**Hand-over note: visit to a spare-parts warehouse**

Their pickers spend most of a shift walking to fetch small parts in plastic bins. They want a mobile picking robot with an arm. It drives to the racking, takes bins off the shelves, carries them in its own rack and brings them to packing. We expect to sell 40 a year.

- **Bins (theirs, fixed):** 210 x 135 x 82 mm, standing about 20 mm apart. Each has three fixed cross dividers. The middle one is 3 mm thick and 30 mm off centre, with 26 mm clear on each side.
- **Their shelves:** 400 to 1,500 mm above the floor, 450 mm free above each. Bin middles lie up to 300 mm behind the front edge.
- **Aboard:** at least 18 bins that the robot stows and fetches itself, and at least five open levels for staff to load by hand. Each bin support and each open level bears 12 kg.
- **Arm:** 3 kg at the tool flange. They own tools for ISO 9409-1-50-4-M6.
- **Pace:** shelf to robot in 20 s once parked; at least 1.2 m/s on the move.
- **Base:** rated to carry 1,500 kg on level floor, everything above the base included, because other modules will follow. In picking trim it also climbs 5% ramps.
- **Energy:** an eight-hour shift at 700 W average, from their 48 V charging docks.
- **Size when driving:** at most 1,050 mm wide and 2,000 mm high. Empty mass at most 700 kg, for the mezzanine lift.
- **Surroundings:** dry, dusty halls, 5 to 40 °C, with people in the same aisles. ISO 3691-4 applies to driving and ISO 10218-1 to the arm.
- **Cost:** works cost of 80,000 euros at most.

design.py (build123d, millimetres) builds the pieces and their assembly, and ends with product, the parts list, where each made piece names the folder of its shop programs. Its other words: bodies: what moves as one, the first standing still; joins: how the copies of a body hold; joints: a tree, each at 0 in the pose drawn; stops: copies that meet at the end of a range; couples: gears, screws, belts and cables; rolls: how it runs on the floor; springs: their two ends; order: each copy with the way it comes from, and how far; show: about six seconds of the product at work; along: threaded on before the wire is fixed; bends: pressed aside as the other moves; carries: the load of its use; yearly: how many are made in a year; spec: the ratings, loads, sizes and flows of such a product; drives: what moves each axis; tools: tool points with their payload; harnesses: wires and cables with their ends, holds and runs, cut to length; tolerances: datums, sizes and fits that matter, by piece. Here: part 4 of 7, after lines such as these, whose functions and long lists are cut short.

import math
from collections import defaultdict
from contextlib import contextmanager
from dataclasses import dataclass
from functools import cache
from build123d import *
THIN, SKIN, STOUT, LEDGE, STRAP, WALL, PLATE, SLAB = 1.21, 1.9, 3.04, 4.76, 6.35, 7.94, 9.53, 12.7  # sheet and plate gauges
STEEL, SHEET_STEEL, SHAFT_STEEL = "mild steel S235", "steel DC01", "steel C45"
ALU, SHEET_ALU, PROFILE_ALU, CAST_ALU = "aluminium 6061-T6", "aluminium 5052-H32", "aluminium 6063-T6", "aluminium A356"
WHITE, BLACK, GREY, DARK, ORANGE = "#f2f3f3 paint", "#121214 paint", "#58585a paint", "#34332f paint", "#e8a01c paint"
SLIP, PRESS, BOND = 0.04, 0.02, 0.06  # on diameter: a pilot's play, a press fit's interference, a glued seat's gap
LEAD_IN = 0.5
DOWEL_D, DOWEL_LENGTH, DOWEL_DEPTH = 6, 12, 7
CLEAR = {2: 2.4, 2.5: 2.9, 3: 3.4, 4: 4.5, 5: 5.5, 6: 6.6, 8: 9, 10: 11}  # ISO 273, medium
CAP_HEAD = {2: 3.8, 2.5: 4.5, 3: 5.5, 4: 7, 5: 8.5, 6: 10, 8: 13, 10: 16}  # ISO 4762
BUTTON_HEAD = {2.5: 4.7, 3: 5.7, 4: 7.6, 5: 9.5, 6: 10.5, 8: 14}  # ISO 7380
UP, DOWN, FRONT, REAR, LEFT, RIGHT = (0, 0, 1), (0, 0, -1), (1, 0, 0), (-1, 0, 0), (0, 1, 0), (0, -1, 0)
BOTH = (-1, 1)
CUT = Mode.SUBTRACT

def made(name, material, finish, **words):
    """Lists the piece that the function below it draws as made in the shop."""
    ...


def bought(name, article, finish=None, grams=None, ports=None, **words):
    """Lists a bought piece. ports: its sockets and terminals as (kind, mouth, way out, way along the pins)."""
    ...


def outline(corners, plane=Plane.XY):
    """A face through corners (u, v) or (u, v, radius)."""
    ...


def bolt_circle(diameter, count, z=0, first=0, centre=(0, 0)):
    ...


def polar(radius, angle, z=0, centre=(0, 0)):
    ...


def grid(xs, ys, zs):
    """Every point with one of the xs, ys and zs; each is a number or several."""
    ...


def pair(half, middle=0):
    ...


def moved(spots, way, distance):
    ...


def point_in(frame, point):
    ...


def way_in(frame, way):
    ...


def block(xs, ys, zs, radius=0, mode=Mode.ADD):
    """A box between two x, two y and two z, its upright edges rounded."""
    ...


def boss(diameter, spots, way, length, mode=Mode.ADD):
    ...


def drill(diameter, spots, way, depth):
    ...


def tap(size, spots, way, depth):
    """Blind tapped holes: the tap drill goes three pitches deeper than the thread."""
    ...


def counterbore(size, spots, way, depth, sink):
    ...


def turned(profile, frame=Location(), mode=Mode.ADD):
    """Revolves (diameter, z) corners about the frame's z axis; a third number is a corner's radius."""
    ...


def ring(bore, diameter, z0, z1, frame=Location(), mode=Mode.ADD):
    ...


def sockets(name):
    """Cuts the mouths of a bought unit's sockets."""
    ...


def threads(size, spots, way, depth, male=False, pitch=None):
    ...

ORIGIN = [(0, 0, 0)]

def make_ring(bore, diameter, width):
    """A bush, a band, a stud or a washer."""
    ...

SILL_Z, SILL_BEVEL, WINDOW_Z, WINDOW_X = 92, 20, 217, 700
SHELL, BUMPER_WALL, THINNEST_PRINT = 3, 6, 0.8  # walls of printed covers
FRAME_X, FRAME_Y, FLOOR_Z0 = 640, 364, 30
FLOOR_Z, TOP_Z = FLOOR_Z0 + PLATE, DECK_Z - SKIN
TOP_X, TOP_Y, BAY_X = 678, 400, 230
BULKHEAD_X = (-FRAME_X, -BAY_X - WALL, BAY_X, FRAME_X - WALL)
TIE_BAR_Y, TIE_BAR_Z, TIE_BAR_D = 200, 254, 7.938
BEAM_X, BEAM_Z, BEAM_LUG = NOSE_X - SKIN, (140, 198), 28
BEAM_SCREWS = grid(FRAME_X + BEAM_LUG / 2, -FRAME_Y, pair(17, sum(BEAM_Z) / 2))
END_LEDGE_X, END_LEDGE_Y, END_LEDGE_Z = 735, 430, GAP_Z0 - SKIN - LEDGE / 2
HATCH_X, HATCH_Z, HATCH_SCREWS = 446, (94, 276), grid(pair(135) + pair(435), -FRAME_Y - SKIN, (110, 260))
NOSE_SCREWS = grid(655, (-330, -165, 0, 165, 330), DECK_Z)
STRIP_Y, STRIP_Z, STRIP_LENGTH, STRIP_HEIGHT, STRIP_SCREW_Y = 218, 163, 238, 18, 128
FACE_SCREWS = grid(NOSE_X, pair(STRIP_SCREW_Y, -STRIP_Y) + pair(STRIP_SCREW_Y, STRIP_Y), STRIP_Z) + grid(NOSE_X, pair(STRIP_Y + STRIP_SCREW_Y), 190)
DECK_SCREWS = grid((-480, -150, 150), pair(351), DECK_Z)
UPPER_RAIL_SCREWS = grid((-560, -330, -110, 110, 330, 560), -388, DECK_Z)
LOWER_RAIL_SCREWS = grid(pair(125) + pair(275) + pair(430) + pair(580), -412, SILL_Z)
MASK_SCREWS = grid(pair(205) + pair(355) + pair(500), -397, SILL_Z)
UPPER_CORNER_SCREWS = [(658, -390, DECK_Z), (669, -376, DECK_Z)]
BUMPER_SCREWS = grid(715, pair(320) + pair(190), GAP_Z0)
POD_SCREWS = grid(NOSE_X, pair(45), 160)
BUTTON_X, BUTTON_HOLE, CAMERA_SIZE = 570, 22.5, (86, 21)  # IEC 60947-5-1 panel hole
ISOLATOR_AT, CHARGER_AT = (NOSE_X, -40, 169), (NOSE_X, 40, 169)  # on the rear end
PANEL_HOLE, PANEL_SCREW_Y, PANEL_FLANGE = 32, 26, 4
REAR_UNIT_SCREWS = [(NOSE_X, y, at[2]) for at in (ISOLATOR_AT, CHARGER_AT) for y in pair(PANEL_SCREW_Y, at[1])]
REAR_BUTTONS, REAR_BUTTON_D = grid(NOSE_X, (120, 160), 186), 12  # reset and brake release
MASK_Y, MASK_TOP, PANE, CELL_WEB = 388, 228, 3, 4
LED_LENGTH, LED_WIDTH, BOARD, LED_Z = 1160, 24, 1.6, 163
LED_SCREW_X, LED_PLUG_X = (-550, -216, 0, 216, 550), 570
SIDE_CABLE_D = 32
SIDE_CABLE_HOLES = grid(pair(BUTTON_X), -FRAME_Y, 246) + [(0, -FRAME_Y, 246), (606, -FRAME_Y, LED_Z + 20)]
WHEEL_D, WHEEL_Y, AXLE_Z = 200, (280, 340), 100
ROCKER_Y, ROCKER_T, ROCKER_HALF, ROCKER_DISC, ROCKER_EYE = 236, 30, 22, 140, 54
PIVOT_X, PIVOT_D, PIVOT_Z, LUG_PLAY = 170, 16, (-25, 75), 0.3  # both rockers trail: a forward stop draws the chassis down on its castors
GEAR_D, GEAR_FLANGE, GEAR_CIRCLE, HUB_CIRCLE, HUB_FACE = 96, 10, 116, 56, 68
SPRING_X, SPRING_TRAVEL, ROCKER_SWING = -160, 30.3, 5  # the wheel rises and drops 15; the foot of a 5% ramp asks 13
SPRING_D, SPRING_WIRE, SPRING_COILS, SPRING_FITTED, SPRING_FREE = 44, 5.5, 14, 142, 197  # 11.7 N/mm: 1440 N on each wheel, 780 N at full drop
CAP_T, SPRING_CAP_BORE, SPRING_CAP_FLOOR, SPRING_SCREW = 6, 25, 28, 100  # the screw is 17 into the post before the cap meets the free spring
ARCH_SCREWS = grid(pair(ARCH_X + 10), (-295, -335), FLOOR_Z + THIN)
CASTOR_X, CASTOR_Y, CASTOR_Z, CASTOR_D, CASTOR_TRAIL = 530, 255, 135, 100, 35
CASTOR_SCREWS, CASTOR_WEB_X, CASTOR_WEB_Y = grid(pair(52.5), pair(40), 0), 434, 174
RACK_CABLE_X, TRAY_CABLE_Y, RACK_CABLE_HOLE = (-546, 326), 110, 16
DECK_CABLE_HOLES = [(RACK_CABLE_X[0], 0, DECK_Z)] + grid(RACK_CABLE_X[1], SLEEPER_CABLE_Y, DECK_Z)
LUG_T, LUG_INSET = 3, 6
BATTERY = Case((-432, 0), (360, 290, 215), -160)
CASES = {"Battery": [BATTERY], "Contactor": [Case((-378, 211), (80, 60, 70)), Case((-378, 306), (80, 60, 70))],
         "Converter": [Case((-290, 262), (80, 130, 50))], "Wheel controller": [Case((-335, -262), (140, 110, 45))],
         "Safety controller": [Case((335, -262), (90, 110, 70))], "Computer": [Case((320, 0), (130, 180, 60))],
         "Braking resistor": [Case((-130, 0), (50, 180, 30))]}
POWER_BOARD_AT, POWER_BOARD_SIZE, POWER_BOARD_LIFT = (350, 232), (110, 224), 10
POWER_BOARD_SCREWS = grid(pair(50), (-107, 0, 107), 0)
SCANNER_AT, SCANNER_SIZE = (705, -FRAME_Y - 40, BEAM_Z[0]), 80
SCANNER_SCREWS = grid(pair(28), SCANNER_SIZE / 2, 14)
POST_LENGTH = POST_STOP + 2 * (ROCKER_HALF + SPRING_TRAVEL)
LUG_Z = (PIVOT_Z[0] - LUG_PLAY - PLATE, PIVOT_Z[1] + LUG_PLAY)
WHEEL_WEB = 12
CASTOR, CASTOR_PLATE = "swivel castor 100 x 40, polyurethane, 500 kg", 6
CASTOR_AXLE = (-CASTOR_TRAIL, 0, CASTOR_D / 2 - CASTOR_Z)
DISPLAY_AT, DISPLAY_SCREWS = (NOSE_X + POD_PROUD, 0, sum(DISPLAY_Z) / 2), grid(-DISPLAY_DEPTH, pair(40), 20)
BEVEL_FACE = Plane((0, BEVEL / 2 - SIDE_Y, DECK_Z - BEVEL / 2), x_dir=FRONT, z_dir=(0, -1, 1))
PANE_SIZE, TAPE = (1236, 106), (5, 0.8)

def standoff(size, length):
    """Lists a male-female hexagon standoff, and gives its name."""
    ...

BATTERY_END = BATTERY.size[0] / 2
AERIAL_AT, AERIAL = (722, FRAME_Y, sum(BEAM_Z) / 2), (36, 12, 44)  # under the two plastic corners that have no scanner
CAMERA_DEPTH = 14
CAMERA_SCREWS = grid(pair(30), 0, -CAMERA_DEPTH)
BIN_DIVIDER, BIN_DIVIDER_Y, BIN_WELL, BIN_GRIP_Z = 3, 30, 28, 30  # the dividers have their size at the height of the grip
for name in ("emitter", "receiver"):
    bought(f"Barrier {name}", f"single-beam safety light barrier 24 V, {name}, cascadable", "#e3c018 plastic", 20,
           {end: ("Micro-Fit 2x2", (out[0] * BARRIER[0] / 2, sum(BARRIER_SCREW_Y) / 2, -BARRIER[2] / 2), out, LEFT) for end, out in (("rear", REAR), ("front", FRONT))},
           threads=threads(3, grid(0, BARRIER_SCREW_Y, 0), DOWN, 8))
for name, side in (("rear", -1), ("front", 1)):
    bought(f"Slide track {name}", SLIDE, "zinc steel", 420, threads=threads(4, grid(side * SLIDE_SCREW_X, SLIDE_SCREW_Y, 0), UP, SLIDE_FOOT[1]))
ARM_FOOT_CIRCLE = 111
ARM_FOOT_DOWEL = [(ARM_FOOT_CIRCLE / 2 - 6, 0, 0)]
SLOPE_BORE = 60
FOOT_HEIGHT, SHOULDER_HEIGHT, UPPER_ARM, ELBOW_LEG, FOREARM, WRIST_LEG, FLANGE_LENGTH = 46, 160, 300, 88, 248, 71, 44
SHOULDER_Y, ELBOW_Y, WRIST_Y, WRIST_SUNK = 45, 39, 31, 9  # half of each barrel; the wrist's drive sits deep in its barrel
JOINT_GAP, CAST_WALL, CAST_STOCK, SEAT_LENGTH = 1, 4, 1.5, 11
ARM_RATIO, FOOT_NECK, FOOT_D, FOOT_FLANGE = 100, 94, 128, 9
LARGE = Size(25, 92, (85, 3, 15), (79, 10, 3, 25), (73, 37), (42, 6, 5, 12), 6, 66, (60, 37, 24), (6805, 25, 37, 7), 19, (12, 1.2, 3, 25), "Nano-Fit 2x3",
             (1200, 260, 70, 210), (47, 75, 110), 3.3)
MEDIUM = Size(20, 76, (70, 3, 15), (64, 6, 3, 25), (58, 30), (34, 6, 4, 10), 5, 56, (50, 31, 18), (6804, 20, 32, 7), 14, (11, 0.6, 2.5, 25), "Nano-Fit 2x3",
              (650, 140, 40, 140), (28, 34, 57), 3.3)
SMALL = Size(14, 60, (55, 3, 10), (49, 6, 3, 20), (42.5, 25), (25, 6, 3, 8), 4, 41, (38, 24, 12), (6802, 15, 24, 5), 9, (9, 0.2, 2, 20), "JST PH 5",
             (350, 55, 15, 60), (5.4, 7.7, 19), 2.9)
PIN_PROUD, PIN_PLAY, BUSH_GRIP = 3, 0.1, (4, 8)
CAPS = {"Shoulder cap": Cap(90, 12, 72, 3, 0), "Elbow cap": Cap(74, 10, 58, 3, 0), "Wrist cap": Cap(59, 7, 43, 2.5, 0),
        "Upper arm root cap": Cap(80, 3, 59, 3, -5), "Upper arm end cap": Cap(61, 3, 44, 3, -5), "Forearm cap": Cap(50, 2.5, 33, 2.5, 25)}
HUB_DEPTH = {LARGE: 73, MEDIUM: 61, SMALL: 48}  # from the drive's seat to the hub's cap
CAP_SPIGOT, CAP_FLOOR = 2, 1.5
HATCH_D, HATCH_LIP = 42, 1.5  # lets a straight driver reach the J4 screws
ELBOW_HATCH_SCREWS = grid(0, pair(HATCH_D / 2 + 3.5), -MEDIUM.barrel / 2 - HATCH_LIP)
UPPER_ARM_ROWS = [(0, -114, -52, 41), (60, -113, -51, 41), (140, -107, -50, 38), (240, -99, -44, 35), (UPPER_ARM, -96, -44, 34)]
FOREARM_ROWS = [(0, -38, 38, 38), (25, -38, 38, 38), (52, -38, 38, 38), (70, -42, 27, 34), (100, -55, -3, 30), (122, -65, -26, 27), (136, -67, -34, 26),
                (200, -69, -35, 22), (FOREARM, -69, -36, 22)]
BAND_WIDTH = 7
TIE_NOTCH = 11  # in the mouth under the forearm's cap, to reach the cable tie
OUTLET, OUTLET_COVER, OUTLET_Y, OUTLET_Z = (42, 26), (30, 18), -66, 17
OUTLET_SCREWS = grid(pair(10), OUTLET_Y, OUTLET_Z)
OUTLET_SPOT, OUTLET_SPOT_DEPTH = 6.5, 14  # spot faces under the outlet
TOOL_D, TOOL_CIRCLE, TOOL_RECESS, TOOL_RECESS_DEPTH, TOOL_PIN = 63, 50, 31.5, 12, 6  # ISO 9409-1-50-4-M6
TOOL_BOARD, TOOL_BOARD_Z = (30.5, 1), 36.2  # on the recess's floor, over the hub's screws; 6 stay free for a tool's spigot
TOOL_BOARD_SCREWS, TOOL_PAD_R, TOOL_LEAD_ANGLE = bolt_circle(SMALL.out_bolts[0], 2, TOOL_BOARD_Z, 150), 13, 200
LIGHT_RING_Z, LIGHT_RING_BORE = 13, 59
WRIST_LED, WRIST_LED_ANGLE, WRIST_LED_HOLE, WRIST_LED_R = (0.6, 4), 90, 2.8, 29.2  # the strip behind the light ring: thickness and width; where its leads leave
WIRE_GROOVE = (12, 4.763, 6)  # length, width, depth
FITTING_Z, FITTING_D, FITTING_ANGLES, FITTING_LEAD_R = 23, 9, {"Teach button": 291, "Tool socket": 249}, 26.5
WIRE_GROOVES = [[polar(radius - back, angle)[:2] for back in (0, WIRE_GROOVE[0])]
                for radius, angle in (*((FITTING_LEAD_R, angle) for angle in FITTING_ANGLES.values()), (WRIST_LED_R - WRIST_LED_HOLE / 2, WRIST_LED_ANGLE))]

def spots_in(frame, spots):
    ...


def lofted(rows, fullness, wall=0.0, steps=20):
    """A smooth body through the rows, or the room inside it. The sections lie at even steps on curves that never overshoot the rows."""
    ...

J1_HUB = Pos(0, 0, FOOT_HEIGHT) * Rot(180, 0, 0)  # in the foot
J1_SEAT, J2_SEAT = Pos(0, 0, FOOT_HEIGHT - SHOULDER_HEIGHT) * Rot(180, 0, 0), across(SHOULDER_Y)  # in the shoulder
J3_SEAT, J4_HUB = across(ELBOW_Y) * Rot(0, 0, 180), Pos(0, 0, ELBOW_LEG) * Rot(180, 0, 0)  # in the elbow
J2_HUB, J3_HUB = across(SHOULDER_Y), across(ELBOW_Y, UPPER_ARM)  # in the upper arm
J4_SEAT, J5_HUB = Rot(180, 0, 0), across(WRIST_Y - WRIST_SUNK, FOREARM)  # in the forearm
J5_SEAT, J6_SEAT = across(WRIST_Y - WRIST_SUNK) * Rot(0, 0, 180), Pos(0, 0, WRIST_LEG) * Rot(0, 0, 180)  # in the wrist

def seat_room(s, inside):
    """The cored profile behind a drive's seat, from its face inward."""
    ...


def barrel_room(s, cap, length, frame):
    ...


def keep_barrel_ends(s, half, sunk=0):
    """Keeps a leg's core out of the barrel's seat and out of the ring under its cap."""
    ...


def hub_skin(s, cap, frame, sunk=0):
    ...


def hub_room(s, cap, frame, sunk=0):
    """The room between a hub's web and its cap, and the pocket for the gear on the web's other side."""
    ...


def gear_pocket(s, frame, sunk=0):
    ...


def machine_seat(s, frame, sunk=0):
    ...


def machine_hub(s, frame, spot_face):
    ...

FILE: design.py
def hub_web(s, frame):
    ring(0, s.pilot + SLIP, s.out_z, s.out_z + s.web, frame, CUT)
    drill(CLEAR[s.out_bolts[2]], spots_in(frame, s.out_screws(s.out_z)), way_in(frame, UP), s.web)
    drill(s.pin + PIN_PLAY, spots_in(frame, s.out_pin(s.out_z)), way_in(frame, UP), s.web)


def cap_threads(cap, frame):
    tap(cap.screw, spots_in(frame, cap.screws(0)), way_in(frame, DOWN), 6)


CAP_SEATS = {"Shoulder cap": Pos(0, SHOULDER_Y, 0) * Rot(-90, 0, 0), "Elbow cap": Pos(0, ELBOW_Y, 0) * Rot(-90, 0, 0), "Wrist cap": Pos(0, WRIST_Y, 0) * Rot(-90, 0, 0),
             "Upper arm root cap": J2_HUB * Pos(0, 0, HUB_DEPTH[LARGE]), "Upper arm end cap": J3_HUB * Pos(0, 0, HUB_DEPTH[MEDIUM]),
             "Forearm cap": J5_HUB * Pos(0, 0, HUB_DEPTH[SMALL])}
TIE_NOTCH_SEAT = CAP_SEATS["Forearm cap"] * Pos(0, -CAPS["Forearm cap"].mouth / 2, 0)


@cache
def shoulder_casting():
    """The outer body, and the room that the core leaves in it."""
    leg = SHOULDER_HEIGHT - FOOT_HEIGHT
    with BuildPart() as skin:
        boss(LARGE.barrel, [(0, -SHOULDER_Y, 0)], LEFT, 2 * SHOULDER_Y)
        turned([(0, 0), (FOOT_NECK, 0), (FOOT_NECK, -22, 150), (LARGE.barrel - 3, -80, 150), (LARGE.barrel - 3, -leg), (0, -leg)], J1_SEAT)
    with BuildPart() as room:
        turned(seat_room(LARGE, FOOT_NECK - 2 * CAST_WALL) + [(LARGE.barrel - 11, -80), (LARGE.barrel - 11, -leg), (0, -leg)], J1_SEAT)
        keep_barrel_ends(LARGE, SHOULDER_Y)
        barrel_room(LARGE, CAPS["Shoulder cap"], 2 * SHOULDER_Y, J2_SEAT)
    return skin.part, room.part


@made("Shoulder", CAST_ALU, WHITE)
def make_shoulder():
    skin, room = shoulder_casting()
    with BuildPart() as part:
        add(skin)
        add(room, mode=CUT)
        machine_seat(LARGE, J1_SEAT)
        machine_seat(LARGE, J2_SEAT)
        cap_threads(CAPS["Shoulder cap"], CAP_SEATS["Shoulder cap"])
    return part.part


UPPER_ARM_HUBS = ((LARGE, "Upper arm root cap", J2_HUB), (MEDIUM, "Upper arm end cap", J3_HUB))


@cache
def upper_arm_casting():
    with BuildPart() as skin:
        add(lofted(UPPER_ARM_ROWS, 2.8))
        for s, cap, frame in UPPER_ARM_HUBS:
            hub_skin(s, CAPS[cap], frame)
    with BuildPart() as room:
        add(lofted(UPPER_ARM_ROWS, 2.8, CAST_WALL))
        for s, cap, frame in UPPER_ARM_HUBS:
            hub_room(s, CAPS[cap], frame)
    return skin.part, room.part


@made("Upper arm", CAST_ALU, WHITE)
def make_upper_arm():
    skin, room = upper_arm_casting()
    with BuildPart() as part:
        add(skin)
        add(room, mode=CUT)
        for s, cap, frame in UPPER_ARM_HUBS:
            machine_hub(s, frame, CAPS[cap].mouth - 2)
            cap_threads(CAPS[cap], CAP_SEATS[cap])
    return part.part


@cache
def elbow_casting():
    s = MEDIUM
    floor, root = s.out_z + s.web + CAST_STOCK, s.barrel - 2
    with BuildPart() as skin:
        boss(s.barrel, [(0, -ELBOW_Y, 0)], LEFT, 2 * ELBOW_Y)
        turned([(0, JOINT_GAP), (s.barrel, JOINT_GAP), (s.barrel, floor), (root, ELBOW_LEG), (0, ELBOW_LEG)], J4_HUB)
    with BuildPart() as room:
        turned([(0, floor), (s.barrel - 2 * CAST_WALL, floor, 3), (root - 2 * CAST_WALL, ELBOW_LEG), (0, ELBOW_LEG)], J4_HUB)
        keep_barrel_ends(s, ELBOW_Y)
        barrel_room(s, CAPS["Elbow cap"], 2 * ELBOW_Y, J3_SEAT)
        gear_pocket(s, J4_HUB)
    return skin.part, room.part


@made("Elbow", CAST_ALU, WHITE)
def make_elbow():
    skin, room = elbow_casting()
    with BuildPart() as part:
        add(skin)
        add(room, mode=CUT)
        machine_seat(MEDIUM, J3_SEAT)
        machine_hub(MEDIUM, J4_HUB, HATCH_D)
        drill(HATCH_D, ORIGIN, DOWN, MEDIUM.barrel / 2 + 1)
        drill(2.5, ELBOW_HATCH_SCREWS, UP, 14)
        cap_threads(CAPS["Elbow cap"], CAP_SEATS["Elbow cap"])
    return part.part


@cache
def forearm_casting():
    with BuildPart() as skin:
        add(lofted(FOREARM_ROWS, 2))
        hub_skin(SMALL, CAPS["Forearm cap"], J5_HUB, WRIST_SUNK)
    with BuildPart() as room:
        add(lofted(FOREARM_ROWS, 2, CAST_WALL))
        split(bisect_by=Plane.XY.offset(SEAT_LENGTH + 2), keep=Keep.TOP)
        ring(0, MEDIUM.can - 2 * CAST_STOCK, 0, SEAT_LENGTH + 4)
        hub_room(SMALL, CAPS["Forearm cap"], J5_HUB, WRIST_SUNK)
        ring(0, TIE_NOTCH, -CAST_WALL - 2, 0, TIE_NOTCH_SEAT)
    return skin.part, room.part


@made("Forearm", CAST_ALU, WHITE)
def make_forearm():
    skin, room = forearm_casting()
    with BuildPart() as part:
        add(skin)
        add(room, mode=CUT)
        machine_seat(MEDIUM, J4_SEAT)
        machine_hub(SMALL, J5_HUB, CAPS["Forearm cap"].mouth - 2)
        cap_threads(CAPS["Forearm cap"], CAP_SEATS["Forearm cap"])
    return part.part


@cache
def wrist_casting():
    s = SMALL
    root = s.barrel - 1.5
    with BuildPart() as skin:
        boss(s.barrel, [(0, -WRIST_Y, 0)], LEFT, 2 * WRIST_Y)
        turned([(0, 0), (s.barrel, 0), (s.barrel, -SEAT_LENGTH), (root, -WRIST_LEG), (0, -WRIST_LEG)], J6_SEAT)
    with BuildPart() as room:
        turned(seat_room(s, s.barrel - 2 * CAST_WALL) + [(root - 2 * CAST_WALL, -WRIST_LEG), (0, -WRIST_LEG)], J6_SEAT)
        keep_barrel_ends(s, WRIST_Y, WRIST_SUNK)
        barrel_room(s, CAPS["Wrist cap"], 2 * WRIST_Y - WRIST_SUNK, J5_SEAT)
        ring(0, s.can - 2 * CAST_STOCK, 0, WRIST_SUNK, J5_SEAT)
        ring(0, s.hub_bore - 2 * CAST_STOCK, CAST_STOCK, WRIST_SUNK, J5_SEAT)
    return skin.part, room.part


@made("Wrist", CAST_ALU, WHITE)
def make_wrist():
    skin, room = wrist_casting()
    with BuildPart() as part:
        add(skin)
        add(room, mode=CUT)
        machine_seat(SMALL, J5_SEAT, WRIST_SUNK)
        machine_seat(SMALL, J6_SEAT)
        cap_threads(CAPS["Wrist cap"], CAP_SEATS["Wrist cap"])
    return part.part


# ------------------------------------------------------------------ foot, caps, bands and tool flange
@made("Arm foot", ALU, WHITE)
def make_arm_foot():
    hub, top, spigot = J1_HUB, FOOT_HEIGHT - JOINT_GAP, SLOPE_BORE - SLIP
    with BuildPart() as part:
        turned([(0, -4), (spigot - 2 * LEAD_IN, -4), (spigot, LEAD_IN - 4), (spigot, 0), (FOOT_D, 0), (FOOT_D, FOOT_FLANGE - 1), (102, 24),
                (FOOT_NECK, top - BAND_WIDTH), (FOOT_NECK, top), (0, top)])
        ring(0, LARGE.hub_bore, 0, LARGE.out_z, hub, CUT)
        ring(0, SLOPE_BORE - 7, LARGE.out_z + LARGE.web, FOOT_HEIGHT + 4, hub, CUT)
        hub_web(LARGE, hub)
        counterbore(8, bolt_circle(ARM_FOOT_CIRCLE, 4, top, 45), DOWN, top, top - FOOT_FLANGE)
        drill(DOWEL_D, ARM_FOOT_DOWEL, UP, DOWEL_DEPTH)
        drill(OUTLET_SPOT, OUTLET_SCREWS, LEFT, OUTLET_SPOT_DEPTH)
        tap(3, moved(OUTLET_SCREWS, LEFT, OUTLET_SPOT_DEPTH), LEFT, 6)
    return part.part


@made("Foot outlet", "PA12", WHITE)
def make_foot_outlet():
    with BuildPart() as part:
        with BuildSketch(Plane.XZ.offset(-OUTLET_Y)), Locations((0, OUTLET_Z)):
            RectangleRounded(*OUTLET, 5)
        extrude(amount=-24)
        turned([(0, 0), (FOOT_D, 0), (FOOT_D, FOOT_FLANGE - 1), (102, 24), (FOOT_NECK, FOOT_HEIGHT - JOINT_GAP - BAND_WIDTH), (0, FOOT_HEIGHT)], mode=CUT)
        drill(CLEAR[3], OUTLET_SCREWS, LEFT, 24)
    return part.part


@made("Outlet cover", SHEET_ALU, BLACK)
def make_outlet_cover():
    with BuildPart() as part:
        with BuildSketch(Plane.XZ.offset(-OUTLET_Y)), Locations((0, OUTLET_Z)):
            RectangleRounded(*OUTLET_COVER, 4)
        extrude(amount=SKIN)
        drill(CLEAR[3], OUTLET_SCREWS, RIGHT, SKIN)
    return part.part


for cap_name in CAPS:
    made(cap_name, "PA12", WHITE if CAPS[cap_name].height > 3 else "#e2e4e4 paint")


def make_cap(name):
    cap = CAPS[name]
    spigot, edge, well = cap.mouth - 1.6, min(0.7 * cap.height, 7), BUTTON_HEAD[cap.screw] + 0.5
    with BuildPart() as part:
        turned([(0, cap.height - 2), (spigot - 4, cap.height - 2), (spigot - 4, -CAP_SPIGOT), (spigot - 1, -CAP_SPIGOT), (spigot, 0), (cap.diameter, 0),
                (cap.diameter, cap.height, edge), (0, cap.height)])
        drill(CLEAR[cap.screw], cap.screws(0), UP, CAP_FLOOR)
        drill(well, cap.screws(CAP_FLOOR), UP, cap.height)
        for spot in map(Vector, cap.screws(0)):
            if cap.diameter / 2 - spot.length - well / 2 < THINNEST_PRINT:  # such a well opens to the rim
                with BuildSketch(Plane.XY.offset(CAP_FLOOR)):
                    SlotCenterPoint(spot + spot.normalized() * well, spot, well)
                extrude(amount=cap.height, mode=CUT)
    return part.part


@made("Elbow hatch", "PA12", WHITE)
def make_elbow_hatch():
    with BuildPart() as part:
        ring(MEDIUM.barrel - 2 * SHELL, MEDIUM.barrel + 2 * HATCH_LIP - 0.4, -HATCH_D, HATCH_D, Rot(90, 0, 0))
        boss(HATCH_D - 0.6, ORIGIN, DOWN, MEDIUM.barrel, Mode.INTERSECT)
        with BuildPart():  # two ears lie on the barrel
            boss(12, ELBOW_HATCH_SCREWS, UP, SHELL)
            ring(0, MEDIUM.barrel, -HATCH_D, HATCH_D, Rot(90, 0, 0), CUT)
        drill(CLEAR[2.5], ELBOW_HATCH_SCREWS, UP, SHELL)
    return part.part


BANDS = {"Foot seal band": FOOT_NECK, "Forearm seal band": MEDIUM.barrel, "Wrist seal band": SMALL.barrel}
for band_name, band_bore in BANDS.items():  # they narrow the joint's gap to 0.2 against dust, and do not touch; the gear has the lip seal
    bought(band_name, f"NBR joint sealing band, bore {band_bore}", "black rubber", 3, material="rubber NBR")


def make_band(name):
    return make_ring(BANDS[name] + BOND, BANDS[name] + 1.6, BAND_WIDTH * (0.6 if name == "Wrist seal band" else 1))


def fitting_frame(name):
    """On the flange's rim, z outward and x toward the wrist."""
    return Rot(0, 0, FITTING_ANGLES[name]) * Pos(TOOL_D / 2, 0, FITTING_Z) * Rot(0, 90, 0)


@made("Tool flange", ALU, "aluminium")
def make_tool_flange():
    s, face = SMALL, FLANGE_LENGTH
    step = s.flange[1] + s.flange[2] + s.bolts[2] + 1
    with BuildPart() as part:
        turned([(s.hub_bore, JOINT_GAP), (LIGHT_RING_BORE, JOINT_GAP), (LIGHT_RING_BORE, LIGHT_RING_Z), (TOOL_D, LIGHT_RING_Z), (TOOL_D, face - LEAD_IN),
                (TOOL_D - 2 * LEAD_IN, face), (TOOL_RECESS + 2 * LEAD_IN, face), (TOOL_RECESS, face - LEAD_IN), (TOOL_RECESS, face - TOOL_RECESS_DEPTH),
                (0, face - TOOL_RECESS_DEPTH), (0, s.out_z), (s.gear[0] + 1.5, s.out_z), (s.gear[0] + 1.5, step), (s.hub_bore, step)])
        hub_web(s, Location())
        drill(2.5, TOOL_BOARD_SCREWS, DOWN, TOOL_BOARD_Z - s.out_z)
        tap(6, bolt_circle(TOOL_CIRCLE, 4, face, 45), DOWN, 9)
        drill(TOOL_PIN, [(TOOL_CIRCLE / 2, 0, face)], DOWN, 7)
        for name, angle in FITTING_ANGLES.items():
            drill(FITTING_D, spots_in(fitting_frame(name), ORIGIN), way_in(fitting_frame(name), DOWN), 11)
            drill(4.5, [polar(FITTING_LEAD_R, angle, face)], DOWN, face - FITTING_Z)
        drill(WRIST_LED_HOLE, [polar(WRIST_LED_R, WRIST_LED_ANGLE, face)], DOWN, face - LIGHT_RING_Z + 1.5)
        with BuildSketch(Plane.XY.offset(face)):
            for outer, inner in WIRE_GROOVES:
                SlotCenterPoint((Vector(outer) + Vector(inner)) / 2, outer, WIRE_GROOVE[1])
        extrude(amount=-WIRE_GROOVE[2], mode=CUT)
    return part.part


@made("Wrist light ring", "acrylic", "#5fd4f5 plastic")
def make_wrist_light_ring():
    bore, high, room = LIGHT_RING_BORE + BOND, LIGHT_RING_Z - JOINT_GAP, LIGHT_RING_BORE + 2 * WRIST_LED[0] + 0.3
    with BuildPart() as part:
        turned([(bore, 0), (TOOL_D, 0), (TOOL_D, high), (room, high), (room, high - WRIST_LED[1] - 0.3), (bore, high - WRIST_LED[1] - 1)])
    return part.part


@bought("Wrist LED strip", "flexible LED strip 4 wide, 5 V 0.4 W, addressable, self-adhesive, with leads", "white plastic", 1,
        {"lead": ("lead", polar((LIGHT_RING_BORE + WRIST_LED[0]) / 2, WRIST_LED_ANGLE, LIGHT_RING_Z), UP, FRONT)})
def make_wrist_led_strip():
    with BuildPart() as part:
        ring(LIGHT_RING_BORE + BOND, LIGHT_RING_BORE + 2 * WRIST_LED[0], LIGHT_RING_Z - WRIST_LED[1], LIGHT_RING_Z)
    return part.part


FITTING_KNURL = 0.12  # the barrels' straight knurl stands this much over the reamed bore, and is drawn smooth
FITTING_LEAD = {"lead": ("lead", (-FITTING_D / 2, 0, FITTING_LEAD_R - TOOL_D / 2), REAR, LEFT)}
bought("Teach button", "sealed press-in push button with leads", "black plastic", 4, FITTING_LEAD)
bought("Tool socket", "M8 press-in socket, four poles, with leads and cap", "steel", 7, FITTING_LEAD)


def make_fitting(diameter, height):
    with BuildPart() as part:
        turned([(0, -7), (FITTING_D - 2 * LEAD_IN, -7), (FITTING_D + FITTING_KNURL, LEAD_IN - 7), (FITTING_D + FITTING_KNURL, 0), (diameter, 0), (diameter, height, 1), (0, height)])
    return part.part


@bought("Tool board", "round tool I/O node 24 V, CANopen: button input, LED output, fused supply and two I/O for the socket, bus lead with plug for the tool", "green plastic", 5,
        {"bus": ("solder", (-9, 0, TOOL_BOARD_Z + 0.4), FRONT, LEFT), "tool": ("lead", polar(TOOL_PAD_R, TOOL_LEAD_ANGLE, TOOL_BOARD_Z), UP, polar(1, TOOL_LEAD_ANGLE + 90)),
         **{name: ("solder", polar(TOOL_PAD_R, angle, TOOL_BOARD_Z), UP, polar(1, angle + 90)) for name, angle in {**FITTING_ANGLES, "light": WRIST_LED_ANGLE}.items()}})
def make_tool_board():
    spacer = TOOL_BOARD_Z - SMALL.out_z - SMALL.web
    with BuildPart() as part:
        ring(SMALL.cable_bore, TOOL_BOARD[0], TOOL_BOARD_Z - TOOL_BOARD[1], TOOL_BOARD_Z)
        boss(CAP_HEAD[2.5], TOOL_BOARD_SCREWS, DOWN, spacer)
        drill(CLEAR[2.5], TOOL_BOARD_SCREWS, DOWN, spacer)
        block((6, 11), (-1, 4), (TOOL_BOARD_Z, TOOL_BOARD_Z + 1))  # processor
    return part.part


bought("Tool pin", "ISO2338 6x12")

# ================================================================== GRIPPER; z from the tool flange, the fingers move along y
GRIP_D, GRIP_DISC, GRIP_WAIST_D, GRIP_WAIST_Z, GRIP_HEAD_D, GRIP_FACE = 60, 9, 42, 29, 56, 57
ACTUATOR_D, ACTUATOR_Z, ACTUATOR_SHAFT, GRIP_BORE, GRIP_BORE_Z = 22, (-4.5, 47.5), 6, 31, 44
RACK_Z0, RACK_BACK, RACK_ENDS, RACK_GAPS, RIB_X, RIB_Y = 50, 14, (-24, 16), range(-6, 5), (8.5, 13), (-4, 13)
MODULE, PINION_TEETH, BACKLASH, GRIP_STROKE = 0.7, 18, 0.06, 8
FINDER_X, FINDER, FINDER_POCKET, FINDER_GROOVE = -18.5, (6, 8), 18, 4.763  # a range sensor looks between the open fingers
PINION_R = MODULE * PINION_TEETH / 2
FINGER_Z, FINGER_TIP, FINGER_HALF, FINGER_FOOT, PAD = GRIP_FACE + STOUT + 0.3, 108, 8, 8, (16, 26, 2)
FINGER_SCREWS, FINGER_FOOT_X, FINGER_ROOT = grid(sum(RIB_X) / 2, (-0.5, 9.5), FINGER_Z), (0.5, RIB_X[1] + 1), 3.2
# along the divider, by up to 55 degrees, and the blades' length keeps the head above the rim.
BLADE_Z, BLADE_HALF, PAD_X, PAD_Z = (84, 147), 30, 20, 132
BLADE_SINK = 3.5
BLADE_SCREWS = grid(0, RIB_Y[1], (90, 102))
HEAD_SCREWS, ACTUATOR_SCREWS, GRIP_COVER_SCREWS = grid(0, pair((GRIP_BORE + GRIP_WAIST_D) / 4), 0), grid(0, pair(9.5), RACK_Z0), grid(pair(18.5), pair(14), GRIP_FACE)
GRIP_LAND_D, GRIP_LAND_Z = 48, (37.5, 42.5)  # a land on the cone lets the drill start square
GRIP_PORTS = [Rot(0, 0, angle) * Pos(radius, 0, z) * Rot(0, 90, 0) for angle, radius, z in ((0, GRIP_HEAD_D / 2, 53.5), (325, GRIP_LAND_D / 2, sum(GRIP_LAND_Z) / 2))]  # to grease the racks; to the actuator's seat
BIN_RIM = 80  # below the tool flange


@made("Gripper body", ALU, BLACK)
def make_gripper_body():
    bore, spigot = GRIP_BORE, TOOL_RECESS - SLIP
    with BuildPart() as part:
        turned([(bore, 2), (spigot - 3.5, 1), (spigot - 3.5, -1.5), (spigot - 0.6, -1.5), (spigot, -1.2), (spigot, 0), (GRIP_D, 0), (GRIP_D, GRIP_DISC), (GRIP_WAIST_D, GRIP_WAIST_Z - 4),
                (GRIP_WAIST_D, GRIP_WAIST_Z), (bore, GRIP_WAIST_Z)])
        counterbore(6, bolt_circle(TOOL_CIRCLE, 4, GRIP_WAIST_Z, 45), DOWN, GRIP_WAIST_Z, GRIP_WAIST_Z - 8)
        drill(TOOL_PIN, [(TOOL_CIRCLE / 2, 0, 0)], UP, 7)
        tap(3, moved(HEAD_SCREWS, UP, GRIP_WAIST_Z), DOWN, 9)
    return part.part


GRIP_HEAD_SECTION = [(GRIP_BORE, GRIP_WAIST_Z), (GRIP_WAIST_D, GRIP_WAIST_Z), (GRIP_WAIST_D, GRIP_WAIST_Z + 4), *((GRIP_LAND_D, z) for z in GRIP_LAND_Z), (GRIP_HEAD_D, GRIP_FACE - 6),
                     (GRIP_HEAD_D, GRIP_FACE), (9, GRIP_FACE), (9, ACTUATOR_Z[1]), (ACTUATOR_D + SLIP, ACTUATOR_Z[1]), (ACTUATOR_D + SLIP, GRIP_BORE_Z + LEAD_IN),
                     (ACTUATOR_D + SLIP + 2 * LEAD_IN, GRIP_BORE_Z), (GRIP_BORE, GRIP_BORE_Z)]


@made("Gripper head", ALU, BLACK)
def make_gripper_head():
    with BuildPart() as part:
        turned(GRIP_HEAD_SECTION)
        block(pair(RACK_BACK), pair(GRIP_HEAD_D / 2), (RACK_Z0, GRIP_FACE), mode=CUT)
        drill(CLEAR[3], moved(HEAD_SCREWS, UP, RACK_Z0), DOWN, RACK_Z0 - GRIP_WAIST_Z)
        drill(CLEAR[2], ACTUATOR_SCREWS, DOWN, RACK_Z0 - ACTUATOR_Z[1])
        tap(3, GRIP_COVER_SCREWS, DOWN, 5.5)
        drill(FINDER[0] + 0.1, [(FINDER_X, 0, GRIP_FACE)], DOWN, FINDER_POCKET)
        drill(FINDER_GROOVE, [(-GRIP_BORE / 2, 0, GRIP_WAIST_Z)], UP, GRIP_BORE_Z - GRIP_WAIST_Z)  # for the sensor's leads
        for frame in GRIP_PORTS:
            drill(4, [point_in(frame, (0, 0, 2))], way_in(frame, DOWN), 17)
    return part.part


bought("Gripper plug", "ISO4026 M4x5", "steel")
GRIP_ACTUATOR = "gearmotor 22 x 52: flat brushless motor 2214 BXT H 24 V with Hall sensors, planetary gearhead 22GPT 330:1, 1.8 N m"
GRIP_DRIVER, GRIP_DRIVER_X, GRIP_DRIVER_Z = 16, -ACTUATOR_D / 2 - 2, 13


@bought("Gripper driver", "micro servo driver 16 x 16, 24 V 1.4 A, CANopen, sensor input, on a self-adhesive saddle", "green plastic", 3,
        {"in": ("JST SH 4", (GRIP_DRIVER_X, 0, GRIP_DRIVER_Z), DOWN, LEFT), "finder": ("solder", (GRIP_DRIVER_X, 0, GRIP_DRIVER_Z + GRIP_DRIVER), UP, LEFT),
         "motor": ("solder", (-10.3, GRIP_DRIVER / 2, GRIP_DRIVER_Z + GRIP_DRIVER / 2), polar(1, 55), UP)})
def make_gripper_driver():
    zs = GRIP_DRIVER_Z, GRIP_DRIVER_Z + GRIP_DRIVER
    with BuildPart() as part:
        block((GRIP_DRIVER_X + 0.5, -9), pair(GRIP_DRIVER / 2), zs)
        block(pair(1.9, GRIP_DRIVER_X), pair(3.2), zs)
        ring(0, ACTUATOR_D + BOND, *zs, mode=CUT)
        sockets("Gripper driver")
    return part.part


@bought("Bin finder", "time-of-flight range sensor 6 x 8, 3.3 V, 20 to 400 mm, with leads", "black plastic", 1, {"lead": ("lead", (0, 0, 0), DOWN, LEFT)})
def make_bin_finder():  # the arm sweeps it over a bin to find the rim and the divider
    return make_ring(0, *FINDER)


@bought("Gripper actuator", GRIP_ACTUATOR, "steel", 118, {"lead": ("lead", polar(ACTUATOR_D / 2 + 1.6, 30, 9), UP, polar(1, 120))},
        threads=threads(2, moved(ACTUATOR_SCREWS, DOWN, RACK_Z0 - ACTUATOR_Z[1]), DOWN, 5))
def make_gripper_actuator():
    with BuildPart() as part:
        ring(0, ACTUATOR_D, *ACTUATOR_Z)
        drill(ACTUATOR_SHAFT + 0.1, [(0, 0, ACTUATOR_Z[1])], DOWN, 12)
        drill(2, moved(ACTUATOR_SCREWS, DOWN, RACK_Z0 - ACTUATOR_Z[1]), DOWN, 5)
        boss(5, [polar(ACTUATOR_D / 2 + 0.5, 30, 9)], DOWN, 3)  # the leads' outlet
    return part.part


PINION_Z, PINION_WIDTH, PINION_PIN = RACK_Z0 + 0.5, 6, (1.5, 10)
PINION_PIN_FRAME = Rot(0, 0, (PINION_TEETH // 4 + 0.5) * 360 / PINION_TEETH) * Pos(-PINION_PIN[1] / 2, 0, PINION_WIDTH / 2) * Rot(0, 90, 0)  # between two teeth
bought("Pinion pin", "coiled spring pin ISO 8750 1.5 x 10", "steel", 0.1)


def pinion_pin_hole():
    drill(PINION_PIN[0], [point_in(PINION_PIN_FRAME, (0, 0, -PINION_R))], way_in(PINION_PIN_FRAME, UP), PINION_PIN[1] + 2 * PINION_R)


@bought("Gripper actuator shaft", GRIP_ACTUATOR, "steel", 3)
def make_gripper_actuator_shaft():
    with BuildPart() as part:
        ring(0, ACTUATOR_SHAFT - SLIP / 2, ACTUATOR_Z[1] - 11.95 - PINION_Z, PINION_WIDTH - 0.5)
        pinion_pin_hole()
    return part.part


@made("Gripper pinion", SHAFT_STEEL, "blackened steel")
def make_gripper_pinion():
    pressure = math.radians(20)
    base, root, tip = PINION_R * math.cos(pressure), PINION_R - 1.25 * MODULE, PINION_R + MODULE

    def half_angle(radius):
        angle = math.acos(min(base / radius, 1))
        return math.degrees((math.pi * MODULE / 2 - BACKLASH) / (2 * PINION_R) + math.tan(pressure) - pressure - math.tan(angle) + angle)
    radii = [root, base, PINION_R, (PINION_R + tip) / 2, tip]
    flanks = [(r, -half_angle(r)) for r in radii] + [(r, half_angle(r)) for r in radii[::-1]]
    with BuildPart() as part:
        extrude(outline([polar(r, a + 360 * k / PINION_TEETH)[:2] for k in range(PINION_TEETH) for r, a in flanks]), PINION_WIDTH)
        drill(ACTUATOR_SHAFT, ORIGIN, UP, PINION_WIDTH)
        pinion_pin_hole()
    return part.part


@made("Gripper rack", SHAFT_STEEL, "blackened steel")
def make_gripper_rack():
    pitch, slope, tip, root = math.pi * MODULE, math.tan(math.radians(20)), PINION_R - MODULE, PINION_R + 1.25 * MODULE
    with BuildPart() as part:
        block((tip, RACK_BACK - SLIP), RACK_ENDS, (RACK_Z0 + SLIP, GRIP_FACE - SLIP))
        block(RIB_X, RIB_Y, (GRIP_FACE - SLIP, FINGER_Z))
        gap = [(x, side * (pitch / 4 + (PINION_R - x) * slope)) for x, side in ((tip, -1), (root, -1), (root, 1), (tip, 1))]
        extrude([outline([(x, y + k * pitch) for x, y in gap], Plane.XY.offset(RACK_Z0)) for k in RACK_GAPS], GRIP_FACE - RACK_Z0, mode=CUT)
        drill(2.5, FINGER_SCREWS, DOWN, FINGER_Z - RACK_Z0)
    return part.part

@made("Gripper cover", "structural steel S355", "blackened steel")
def make_gripper_cover():
    with BuildPart() as part:
        ring(0, GRIP_HEAD_D, GRIP_FACE, GRIP_FACE + STOUT)
        for side in BOTH:
            block([side * (RIB_X[0] - 0.3), side * (RIB_X[1] + 0.3)], [side * (RIB_Y[0] - 1), side * (RIB_Y[1] + GRIP_STROKE)], (GRIP_FACE, GRIP_FACE + STOUT), mode=CUT)
        drill(CLEAR[3], GRIP_COVER_SCREWS, UP, STOUT)
        drill(FINDER[0] - 1.2, [(FINDER_X, 0, GRIP_FACE)], UP, STOUT)
    return part.part


PAD_SQUEEZE = 0.2
BLADE_FACE = BIN_DIVIDER / 2 + PAD[2] - PAD_SQUEEZE
FINGER_FACE = BLADE_FACE + STOUT


@made("Gripper finger", "alloy steel 42CrMo4", "blackened steel")
def make_gripper_finger():
    """The foot runs in under half of the upright, and a fillet leads the grip's 6 N m into it by bending: 125 MPa, against 400 that the steel bears for good."""
    (toe, heel), sole = FINGER_FOOT_X, FINGER_Z + FINGER_FOOT
    blade = [(-FINGER_HALF, FINGER_Z), (heel, FINGER_Z), (heel, sole), (FINGER_HALF, sole), (FINGER_HALF, FINGER_TIP, 3), (-FINGER_HALF, FINGER_TIP, 3)]
    root = [(FINGER_FACE - FINGER_ROOT, sole), (FINGER_FACE, sole, FINGER_ROOT), (FINGER_FACE, sole + FINGER_ROOT), (RIB_Y[1], sole), (FINGER_FACE, FINGER_Z)]
    with BuildPart() as part:
        extrude(outline(blade, Plane.XZ.offset(-RIB_Y[1])), RIB_Y[1] - FINGER_FACE)
        block((toe, heel), RIB_Y, (FINGER_Z, sole))
        extrude(outline(root, Plane.YZ.offset(toe)), FINGER_HALF - toe)
        drill(CLEAR[2.5], FINGER_SCREWS, UP, FINGER_FOOT)
        counterbore(3, BLADE_SCREWS, RIGHT, RIB_Y[1] - FINGER_FACE, BLADE_SINK)
    return part.part


@made("Finger blade", "structural steel S355", "blackened steel")
def make_finger_blade():
    half = [(FINGER_HALF, BLADE_Z[0], 2), (FINGER_HALF, FINGER_TIP - 6, 6), (BLADE_HALF, PAD_Z - PAD[1] / 2 - 2, 4), (BLADE_HALF, BLADE_Z[1], 5)]
    with BuildPart() as part:
        extrude(outline(half + [(-x, z, r) for x, z, r in half[::-1]], Plane.XZ.offset(-FINGER_FACE)), STOUT)
        drill(3, BLADE_SCREWS, RIGHT, RIB_Y[1])
    return part.part


@made("Finger pad", "rubber NBR", "black rubber")
def make_finger_pad():
    with BuildPart() as part:
        with BuildSketch():
            RectangleRounded(*PAD[:2], 3)
        extrude(amount=PAD[2])
    return part.part


# ================================================================== PUTTING IT TOGETHER
PLACES, BODIES, JOINS, ORDER, JOINTS, STOPS, COUPLES, DRIVES, SPRINGS, WHEELS = defaultdict(list), defaultdict(list), [], [], [], [], [], [], [], []
HERE, MOUNTS, CARTRIDGES = Location(), {}, {}


class Bench:
    """Puts copies in their places, step by step: it notes each copy's place and body, and the order of assembly."""

    def __init__(self, frame, body, steps):
        self.frame, self.body, self.steps = frame, body, steps

    def at(self, place=HERE, body=None):
        return Bench(self.frame * place, body or self.body, self.steps)

    def point(self, *point):
        return [round(v, 4) for v in point_in(self.frame, point)]

    def way(self, way):
        return [round(v, 6) for v in way_in(self.frame, way)]

    def copy(self, piece, place=HERE, body=None):
        PLACES[piece].append(self.frame * place)
        BODIES[body or self.body].append(name := f"{piece}-{len(PLACES[piece])}")
        return name

    def step(self, names, way, travel):
        """way: where the copies come from, or several moves from their place outward."""
        self.steps.append({"put": names, **({"path": [self.way(move) for move in way]} if isinstance(way, list) else {"from": self.way(way), "travel": travel})})
        return names

    def put(self, piece, place=HERE, way=UP, travel=400, body=None, **joins):
        """One copy. A word such as weld= or press= names the copies that it is joined to."""
        name, = self.step([self.copy(piece, place, body)], way, travel)
        for kind, others in joins.items():
            JOINS.extend([name, other, kind] for other in ([others] if isinstance(others, str) else others))
        return name

    def unit(self, parts, way=UP, travel=400):
        """The parts of one bought unit, as (piece, place, body)."""
        return self.step([self.copy(*part) for part in parts], way, travel)

    def several(self, piece, spots, out=UP, travel=60, turned_to=None, then=()):
        """then: the further moves that take them out of a closed room."""
        way = [*moved(ORIGIN, out, travel), *then] if then else out
        return self.step([self.copy(piece, Plane(spot, z_dir=turned_to or out).location) for spot in spots], way, travel)

    def screws(self, size, length, spots, out=UP, head="Cap", then=()):
        """Every screw has a nylon locking patch (DIN 267-28); liquid thread lock would craze the ABS and the acrylic."""
        piece = f"{head} screw M{size}x{length} with lock patch"
        bought(piece, f"{'ISO4762' if head == 'Cap' else 'ISO7380'} M{size}x{length}", "blackened steel" if head == "Cap" else "steel")
        return self.several(piece, spots, out, length + 3, then=then)

    def buttons(self, size, length, spots, out=UP, then=()):
        return self.screws(size, length, spots, out, "Button", then)

    def dowels(self, into, spots, out=UP):
        """They are pressed half their length into a copy's face."""
        JOINS.extend([pin, into, "press"] for pin in self.several("Dowel", moved(spots, out, -DOWEL_LENGTH / 2), out, 20))

    def grommets(self, piece, hole, wall, spots, out):
        bought(piece, f"rubber grommet for a {hole} hole in a {wall} wall", "black rubber", round(hole / 8), material="rubber EPDM")
        self.several(piece, spots, out, 20)

    def tie_mount(self, name, on, spot, out, along, way=None):
        MOUNTS[name] = self.put("Tie mount", Plane(spot, x_dir=along, z_dir=out).location, way or out, glue=on)

    def tie_anchor(self, name, on, spot, out, along, way=None):
        MOUNTS[name] = self.put("Tie anchor", Plane(spot, x_dir=along, z_dir=out).location, way or out, 100, glue=on)

    @contextmanager
    def group(self, name, way=UP, travel=400):
        aside = Bench(self.frame, self.body, [])
        yield aside
        self.steps.append({"group": name, "steps": aside.steps})
        self.step([f"@{name}"], way, travel)

    def joint(self, name, kind, on, moves, at=(0, 0, 0), axis=UP, **words):
        JOINTS.append({"name": name, "type": kind, "on": on, "moves": moves, "at": self.point(*at), "axis": self.way(axis), **words})


HALVES = {"right": HERE, "left": Rot(0, 0, 180)}  # the left side and the rear are the right side and the front, turned
CASTORS = {f"{end} {side} castor": Pos(x * CASTOR_X, y * CASTOR_Y, CASTOR_Z) for end, x in (("front", 1), ("rear", -1)) for side, y in (("right", -1), ("left", 1))}
AXLES = {side: Pos(0, sign * ROCKER_Y, AXLE_Z) * Rot(-90 * sign, 0, 0) for side, sign in zip(HALVES, BOTH)}  # the left rocker is the right one, turned over


def weld_chassis(b):
    floor = b.put("Floor plate", Pos(0, 0, FLOOR_Z0))
    for side, axle in AXLES.items():
        for z in LUG_Z:
            b.put("Pivot lug", axle * Pos(PIVOT_X, 0, z) * HALVES[side], weld=floor)
    for y in pair(ROCKER_Y + ROCKER_T / 2):
        b.put("Spring post", Pos(SPRING_X, y, FLOOR_Z), weld=floor)
    for _, y, _ in BATTERY.screws:
        b.put("Battery keeper", Pos(BATTERY.at[0] + BATTERY_END - LUG_INSET, y, FLOOR_Z), weld=floor)
    sides = [b.put("Side plate", half, weld=floor) for half in HALVES.values()]
    bulkheads = [b.put("Rear bulkhead" if x == -FRAME_X else "Bulkhead", Pos(x, 0, 0), weld=[floor, *sides]) for x in BULKHEAD_X]
    for place in CASTORS.values():
        left, front = place.position.Y > 0, place.position.X > 0
        web = b.put("Castor web", Pos(math.copysign(CASTOR_WEB_X, place.position.X), 0, 0) * Rot(0, 0, 180 * (not left)), weld=[floor, sides[left]])
        b.put("Castor shelf", place * Rot(0, 0, 180 * left), weld=[sides[left], bulkheads[-front], web])
    for y in pair(TIE_BAR_Y):
        b.put("Tie bar", Pos(0, y, TIE_BAR_Z), FRONT, 1500, weld=bulkheads)
    for half, side, end in zip(HALVES.values(), sides, (bulkheads[-1], bulkheads[0])):
        for turn in (HERE, Rot(0, 180, 0)):
            b.at(half).put("Side ledge", Pos(0, 0, SILL_Z - SKIN - LEDGE / 2) * turn, RIGHT, weld=side)
        for y in pair(FRAME_Y - LEDGE - PLATE / 2):
            b.at(half).put("Beam lug", Pos(0, y, 0), FRONT, weld=end)
    b.put("End ledge", Pos(0, 0, END_LEDGE_Z), FRONT, weld=bulkheads[-1])
    for turn in (Rot(0, 0, 180), Rot(0, 180, 0)):
        b.put("Rear ledge", Pos(0, 0, END_LEDGE_Z) * turn, REAR, weld=bulkheads[0])
    b.put("Top plate", weld=sides + bulkheads)


def fit_running_gear(b):
    for name, place in CASTORS.items():
        c = b.at(place)
        *_, wheel = c.unit([("Castor plate",), ("Castor fork", HERE, name), ("Castor wheel", Pos(*CASTOR_AXLE), f"{name} wheel")], DOWN, 200)
        c.screws(8, 16, moved(CASTOR_SCREWS, DOWN, CASTOR_PLATE), DOWN)
        c.joint(name, "hinge", "platform", name, (0, 0, -14))
        c.joint(f"{name} wheel", "hinge", name, f"{name} wheel", CASTOR_AXLE, LEFT)
        WHEELS.append([f"{name} wheel", wheel])
    for side, sign in zip(AXLES, BOTH):
        rocker_body, wheel_body = f"{side} rocker", f"{side} wheel"
        axle, post = b.at(AXLES[side]), b.at(Pos(SPRING_X, sign * (ROCKER_Y + ROCKER_T / 2), 0))
        with axle.at(body=rocker_body).group(f"{side} wheel unit", [(0, -76 * sign, 0), (0, 0, -150), (0, -400 * sign, 0)]) as g:
            rocker = g.put("Rocker")
            sleeve = g.put("Pivot sleeve", Pos(PIVOT_X, 0, 0), DOWN, press=rocker)
            g.put("Pivot bush", Pos(PIVOT_X, 0, PIVOT_Z[0]), DOWN, press=sleeve)
            g.put("Pivot bush", Pos(PIVOT_X, 0, PIVOT_Z[1]) * Rot(180, 0, 0), press=sleeve)
            motor = g.unit([("Wheel drive", HALVES[side]), ("Wheel drive hub", HERE, wheel_body)], DOWN)
            g.screws(8, 35, bolt_circle(GEAR_CIRCLE, 6, -GEAR_FLANGE), DOWN)
        axle.put("Pivot screw", Pos(PIVOT_X, 0, LUG_Z[0]), [(0, 0, -150), (0, -400 * sign, 0)])
        axle.put("Pivot nut", Pos(PIVOT_X, 0, LUG_Z[1] + PLATE), [(0, 0, 19), (0, -100 * sign, 0), (0, 0, -30), (0, -300 * sign, 0)])
        seat = AXLE_Z + ROCKER_HALF
        spring = post.put("Rocker spring", Pos(0, 0, seat))
        cap = post.put("Spring cap", Pos(0, 0, FLOOR_Z + POST_LENGTH))
        post.put("Spring screw with lock patch", Pos(0, 0, FLOOR_Z + POST_LENGTH + SPRING_CAP_FLOOR))
        b.at(HALVES[side]).put("Wheel arch")
        b.at(HALVES[side]).buttons(4, 8, ARCH_SCREWS)
        wheel, stop = axle.put("Drive wheel", body=wheel_body), f"Spring post-{1 + (sign > 0)}"
        axle.at(body=wheel_body).screws(8, 20, bolt_circle(HUB_CIRCLE, 6, HUB_FACE + WHEEL_WEB))
        b.joint(rocker_body, "hinge", "platform", rocker_body, axle.point(PIVOT_X, 0, sum(PIVOT_Z) / 2), LEFT, range=pair(ROCKER_SWING))
        b.joint(wheel_body, "hinge", rocker_body, wheel_body, axle.point(0, 0, HUB_FACE), LEFT)
        STOPS.extend({"joint": rocker_body, "at": at, "between": [rocker, other]} for at, other in zip(pair(ROCKER_SWING), (stop, cap)))
        SPRINGS.append({"copy": spring, "from": ["platform", post.point(0, 0, seat + SPRING_FITTED)], "to": [rocker_body, post.point(0, 0, seat)]})
        DRIVES.append({"joint": wheel_body, "by": motor, "rated": 45, "peak": 120, "speed": 860, "brake": True})
        WHEELS.append([wheel_body, wheel])


def through_window(y, rise):
    """The way out of a side compartment; what stands between them goes in from above."""
    return [(0, 0, rise), (0, math.copysign(400, y), 0)] if y else []


def fit_electrics(b):
    for name, cases in CASES.items():
        for case in cases:
            c = b.at(Pos(*case.at, FLOOR_Z))
            c.put(name, way=REAR if case is BATTERY else through_window(case.at[1], 85) or UP, travel=500)
            c.screws(8 if name == "Battery" else 5, 12, moved(case.screws, UP, LUG_T), then=through_window(case.at[1], 100))
    board, out = b.at(Pos(*POWER_BOARD_AT, FLOOR_Z)), through_window(POWER_BOARD_AT[1], 85)
    board.several(standoff(3, POWER_BOARD_LIFT), POWER_BOARD_SCREWS, travel=10, then=out)
    board.put("Power board", Pos(0, 0, POWER_BOARD_LIFT), out)
    board.buttons(3, 6, moved(POWER_BOARD_SCREWS, UP, POWER_BOARD_LIFT + BOARD), then=out)
    for name, x in (("slew supply", 415), ("column bus", 440), ("slew loop", 465)):
        b.tie_mount(name, "Floor plate-1", (x, 50, FLOOR_Z), UP, LEFT)
    for wall, x, out, mounts in (("Bulkhead-1", -BAY_X, FRONT, {"wheel signals": 270, "left motor": 143, "wheel supply": 115}),
                                 ("Bulkhead-2", BAY_X, REAR, {"wheel speeds": 270, "left safety": 143, "right lights": 121, "coils": 99, "wheel bus": 77}),
                                 ("Bulkhead-2", BAY_X + WALL, FRONT, {"safety bus": 143})):  # what crosses from side to side
        for name, z in mounts.items():
            b.tie_mount(name, wall, (x, 0, z), out, LEFT, [*moved(ORIGIN, out, 30), (0, 0, 300)])
    b.tie_mount("resistor", "Bulkhead-1", (-BAY_X, -200, 125), FRONT, UP, [(20, 0, 0), (0, 60, 0), (0, 0, 300)])
    for half in HALVES.values():
        h = b.at(half)
        h.grommets("Side grommet", SIDE_CABLE_D, WALL, SIDE_CABLE_HOLES, RIGHT)
        beam = h.put("End beam", way=FRONT)
        for sign in BOTH:
            h.buttons(8, 16, [(x, -sign * y, z) for x, y, z in BEAM_SCREWS], (0, sign, 0))
        h.put("Safety scanner", Pos(*SCANNER_AT), RIGHT)
        h.at(Pos(*SCANNER_AT)).screws(5, 12, moved(SCANNER_SCREWS, LEFT, LEDGE), LEFT, then=[(12, 0, 0), (0, 0, 300)])
        h.put("Aerial", Pos(*AERIAL_AT), LEFT, glue=beam)
    for side, half in HALVES.items():
        with b.at(half).group(f"{side} hatch", RIGHT) as g:
            hatch = g.put("Side hatch")
            JOINS.extend([nut, hatch, "press"] for nut in g.several("Clinch nut", grid(LED_SCREW_X, -FRAME_Y, LED_Z), LEFT))
            fit_led_board(g.at(Pos(0, -FRAME_Y - SKIN, LED_Z) * Rot(90, 0, 0)), 6)
        b.at(half).buttons(4, 8, HATCH_SCREWS, RIGHT)


def fit_led_board(b, screw_length):
    b.put("LED board")
    b.buttons(3, screw_length, grid(LED_SCREW_X, 0, BOARD))


def fit_pane(b, mask):
    """Foam tape lets the acrylic grow more than its steel mask."""
    b.put("Light pane", Pos(0, 0, TAPE[1]), glue=[b.put("Pane tape", Pos(0, y, 0), glue=mask) for y in pair((PANE_SIZE[1] - TAPE[0]) / 2)])


def fit_display(b):
    with b.group("display pod", FRONT) as g:
        pod = g.put("Display pod")
        JOINS.extend([insert, pod, "press"] for insert in g.several("Pod insert", POD_SCREWS, REAR))  # knurled and set hot
        display = g.at(Pos(*DISPLAY_AT))
        display.put("Display", way=FRONT)
        display.buttons(3, 8, moved(DISPLAY_SCREWS, REAR, SHELL), REAR)
    b.buttons(3, 5, moved(POD_SCREWS, REAR, SKIN), REAR)


def fit_platform_covers(b):
    for (side, half), beam in zip(HALVES.items(), ("End beam-1", "End beam-2")):
        h = b.at(half)
        h.put("End bumper", way=FRONT)
        h.buttons(4, 8, BUMPER_SCREWS)
        h.put("Lower side rail", way=RIGHT)
        with h.group(f"{side} light panel", RIGHT) as g:
            fit_pane(g.at(Pos(0, THIN - MASK_Y, LED_Z) * Rot(-90, 0, 0)), g.put("Side light mask"))
        h.buttons(4, 8, moved(LOWER_RAIL_SCREWS + MASK_SCREWS, UP, THIN))
        with h.group(f"{side} upper rail", RIGHT) as g:
            g.put("Upper side rail")
            bevel = g.at(BEVEL_FACE.location)
            bevel.put("Side camera")
            bevel.put("Camera clamp", Pos(0, 0, -CAMERA_DEPTH - THIN), DOWN, 30)
            bevel.buttons(3, 6, moved(CAMERA_SCREWS, DOWN, THIN), DOWN)
            bevel.several("Stop button", grid(pair(BUTTON_X), 0, 0))
            bevel.several("Stop button nut", grid(pair(BUTTON_X), 0, -SKIN), DOWN)
        h.buttons(4, 8, UPPER_RAIL_SCREWS)
        for y in pair(STRIP_Y):
            h.put("Light strip", Pos(BEAM_X - LEDGE, y, STRIP_Z), [(-12, 0, 0), (0, 0, 200)], glue=beam)  # holds it until the cover's screws are in
        with h.group("front cover" if side == "right" else "rear cover", FRONT) as g:
            g.put("Front cover" if side == "right" else "Rear cover")
            if side == "right":
                fit_display(g)
        h.buttons(4, 12, FACE_SCREWS, FRONT)
        h.buttons(4, 8, NOSE_SCREWS)
    rear = b.at(HALVES["left"])
    rear.put("Isolator", Pos(*ISOLATOR_AT), FRONT)
    rear.put("Charging contacts", Pos(*CHARGER_AT), FRONT)
    rear.buttons(4, 12, moved(REAR_UNIT_SCREWS, FRONT, PANEL_FLANGE), FRONT)
    rear.several("Rear button", REAR_BUTTONS, FRONT)
    rear.several("Rear button nut", moved(REAR_BUTTONS, REAR, SKIN + LEDGE), REAR, 30, then=[(0, 0, 55), (0, 400, 0)])
    fit_corners(b, "Upper", UPPER_CORNER_SCREWS)
    b.put("Deck")
    b.put("Deck lid")
    b.grommets("Deck grommet", RACK_CABLE_HOLE, SKIN, DECK_CABLE_HOLES, UP)
    b.buttons(4, 8, DECK_SCREWS)


def fit_corners(b, level, screws):
    for half in HALVES.values():
        for side, sign in (("right", 1), ("left", -1)):
            b.at(half).put(f"{level} corner {side}", way=(0, -sign, 0))
            b.at(half).buttons(4, 8, [(x, sign * y, z) for x, y, z in screws])
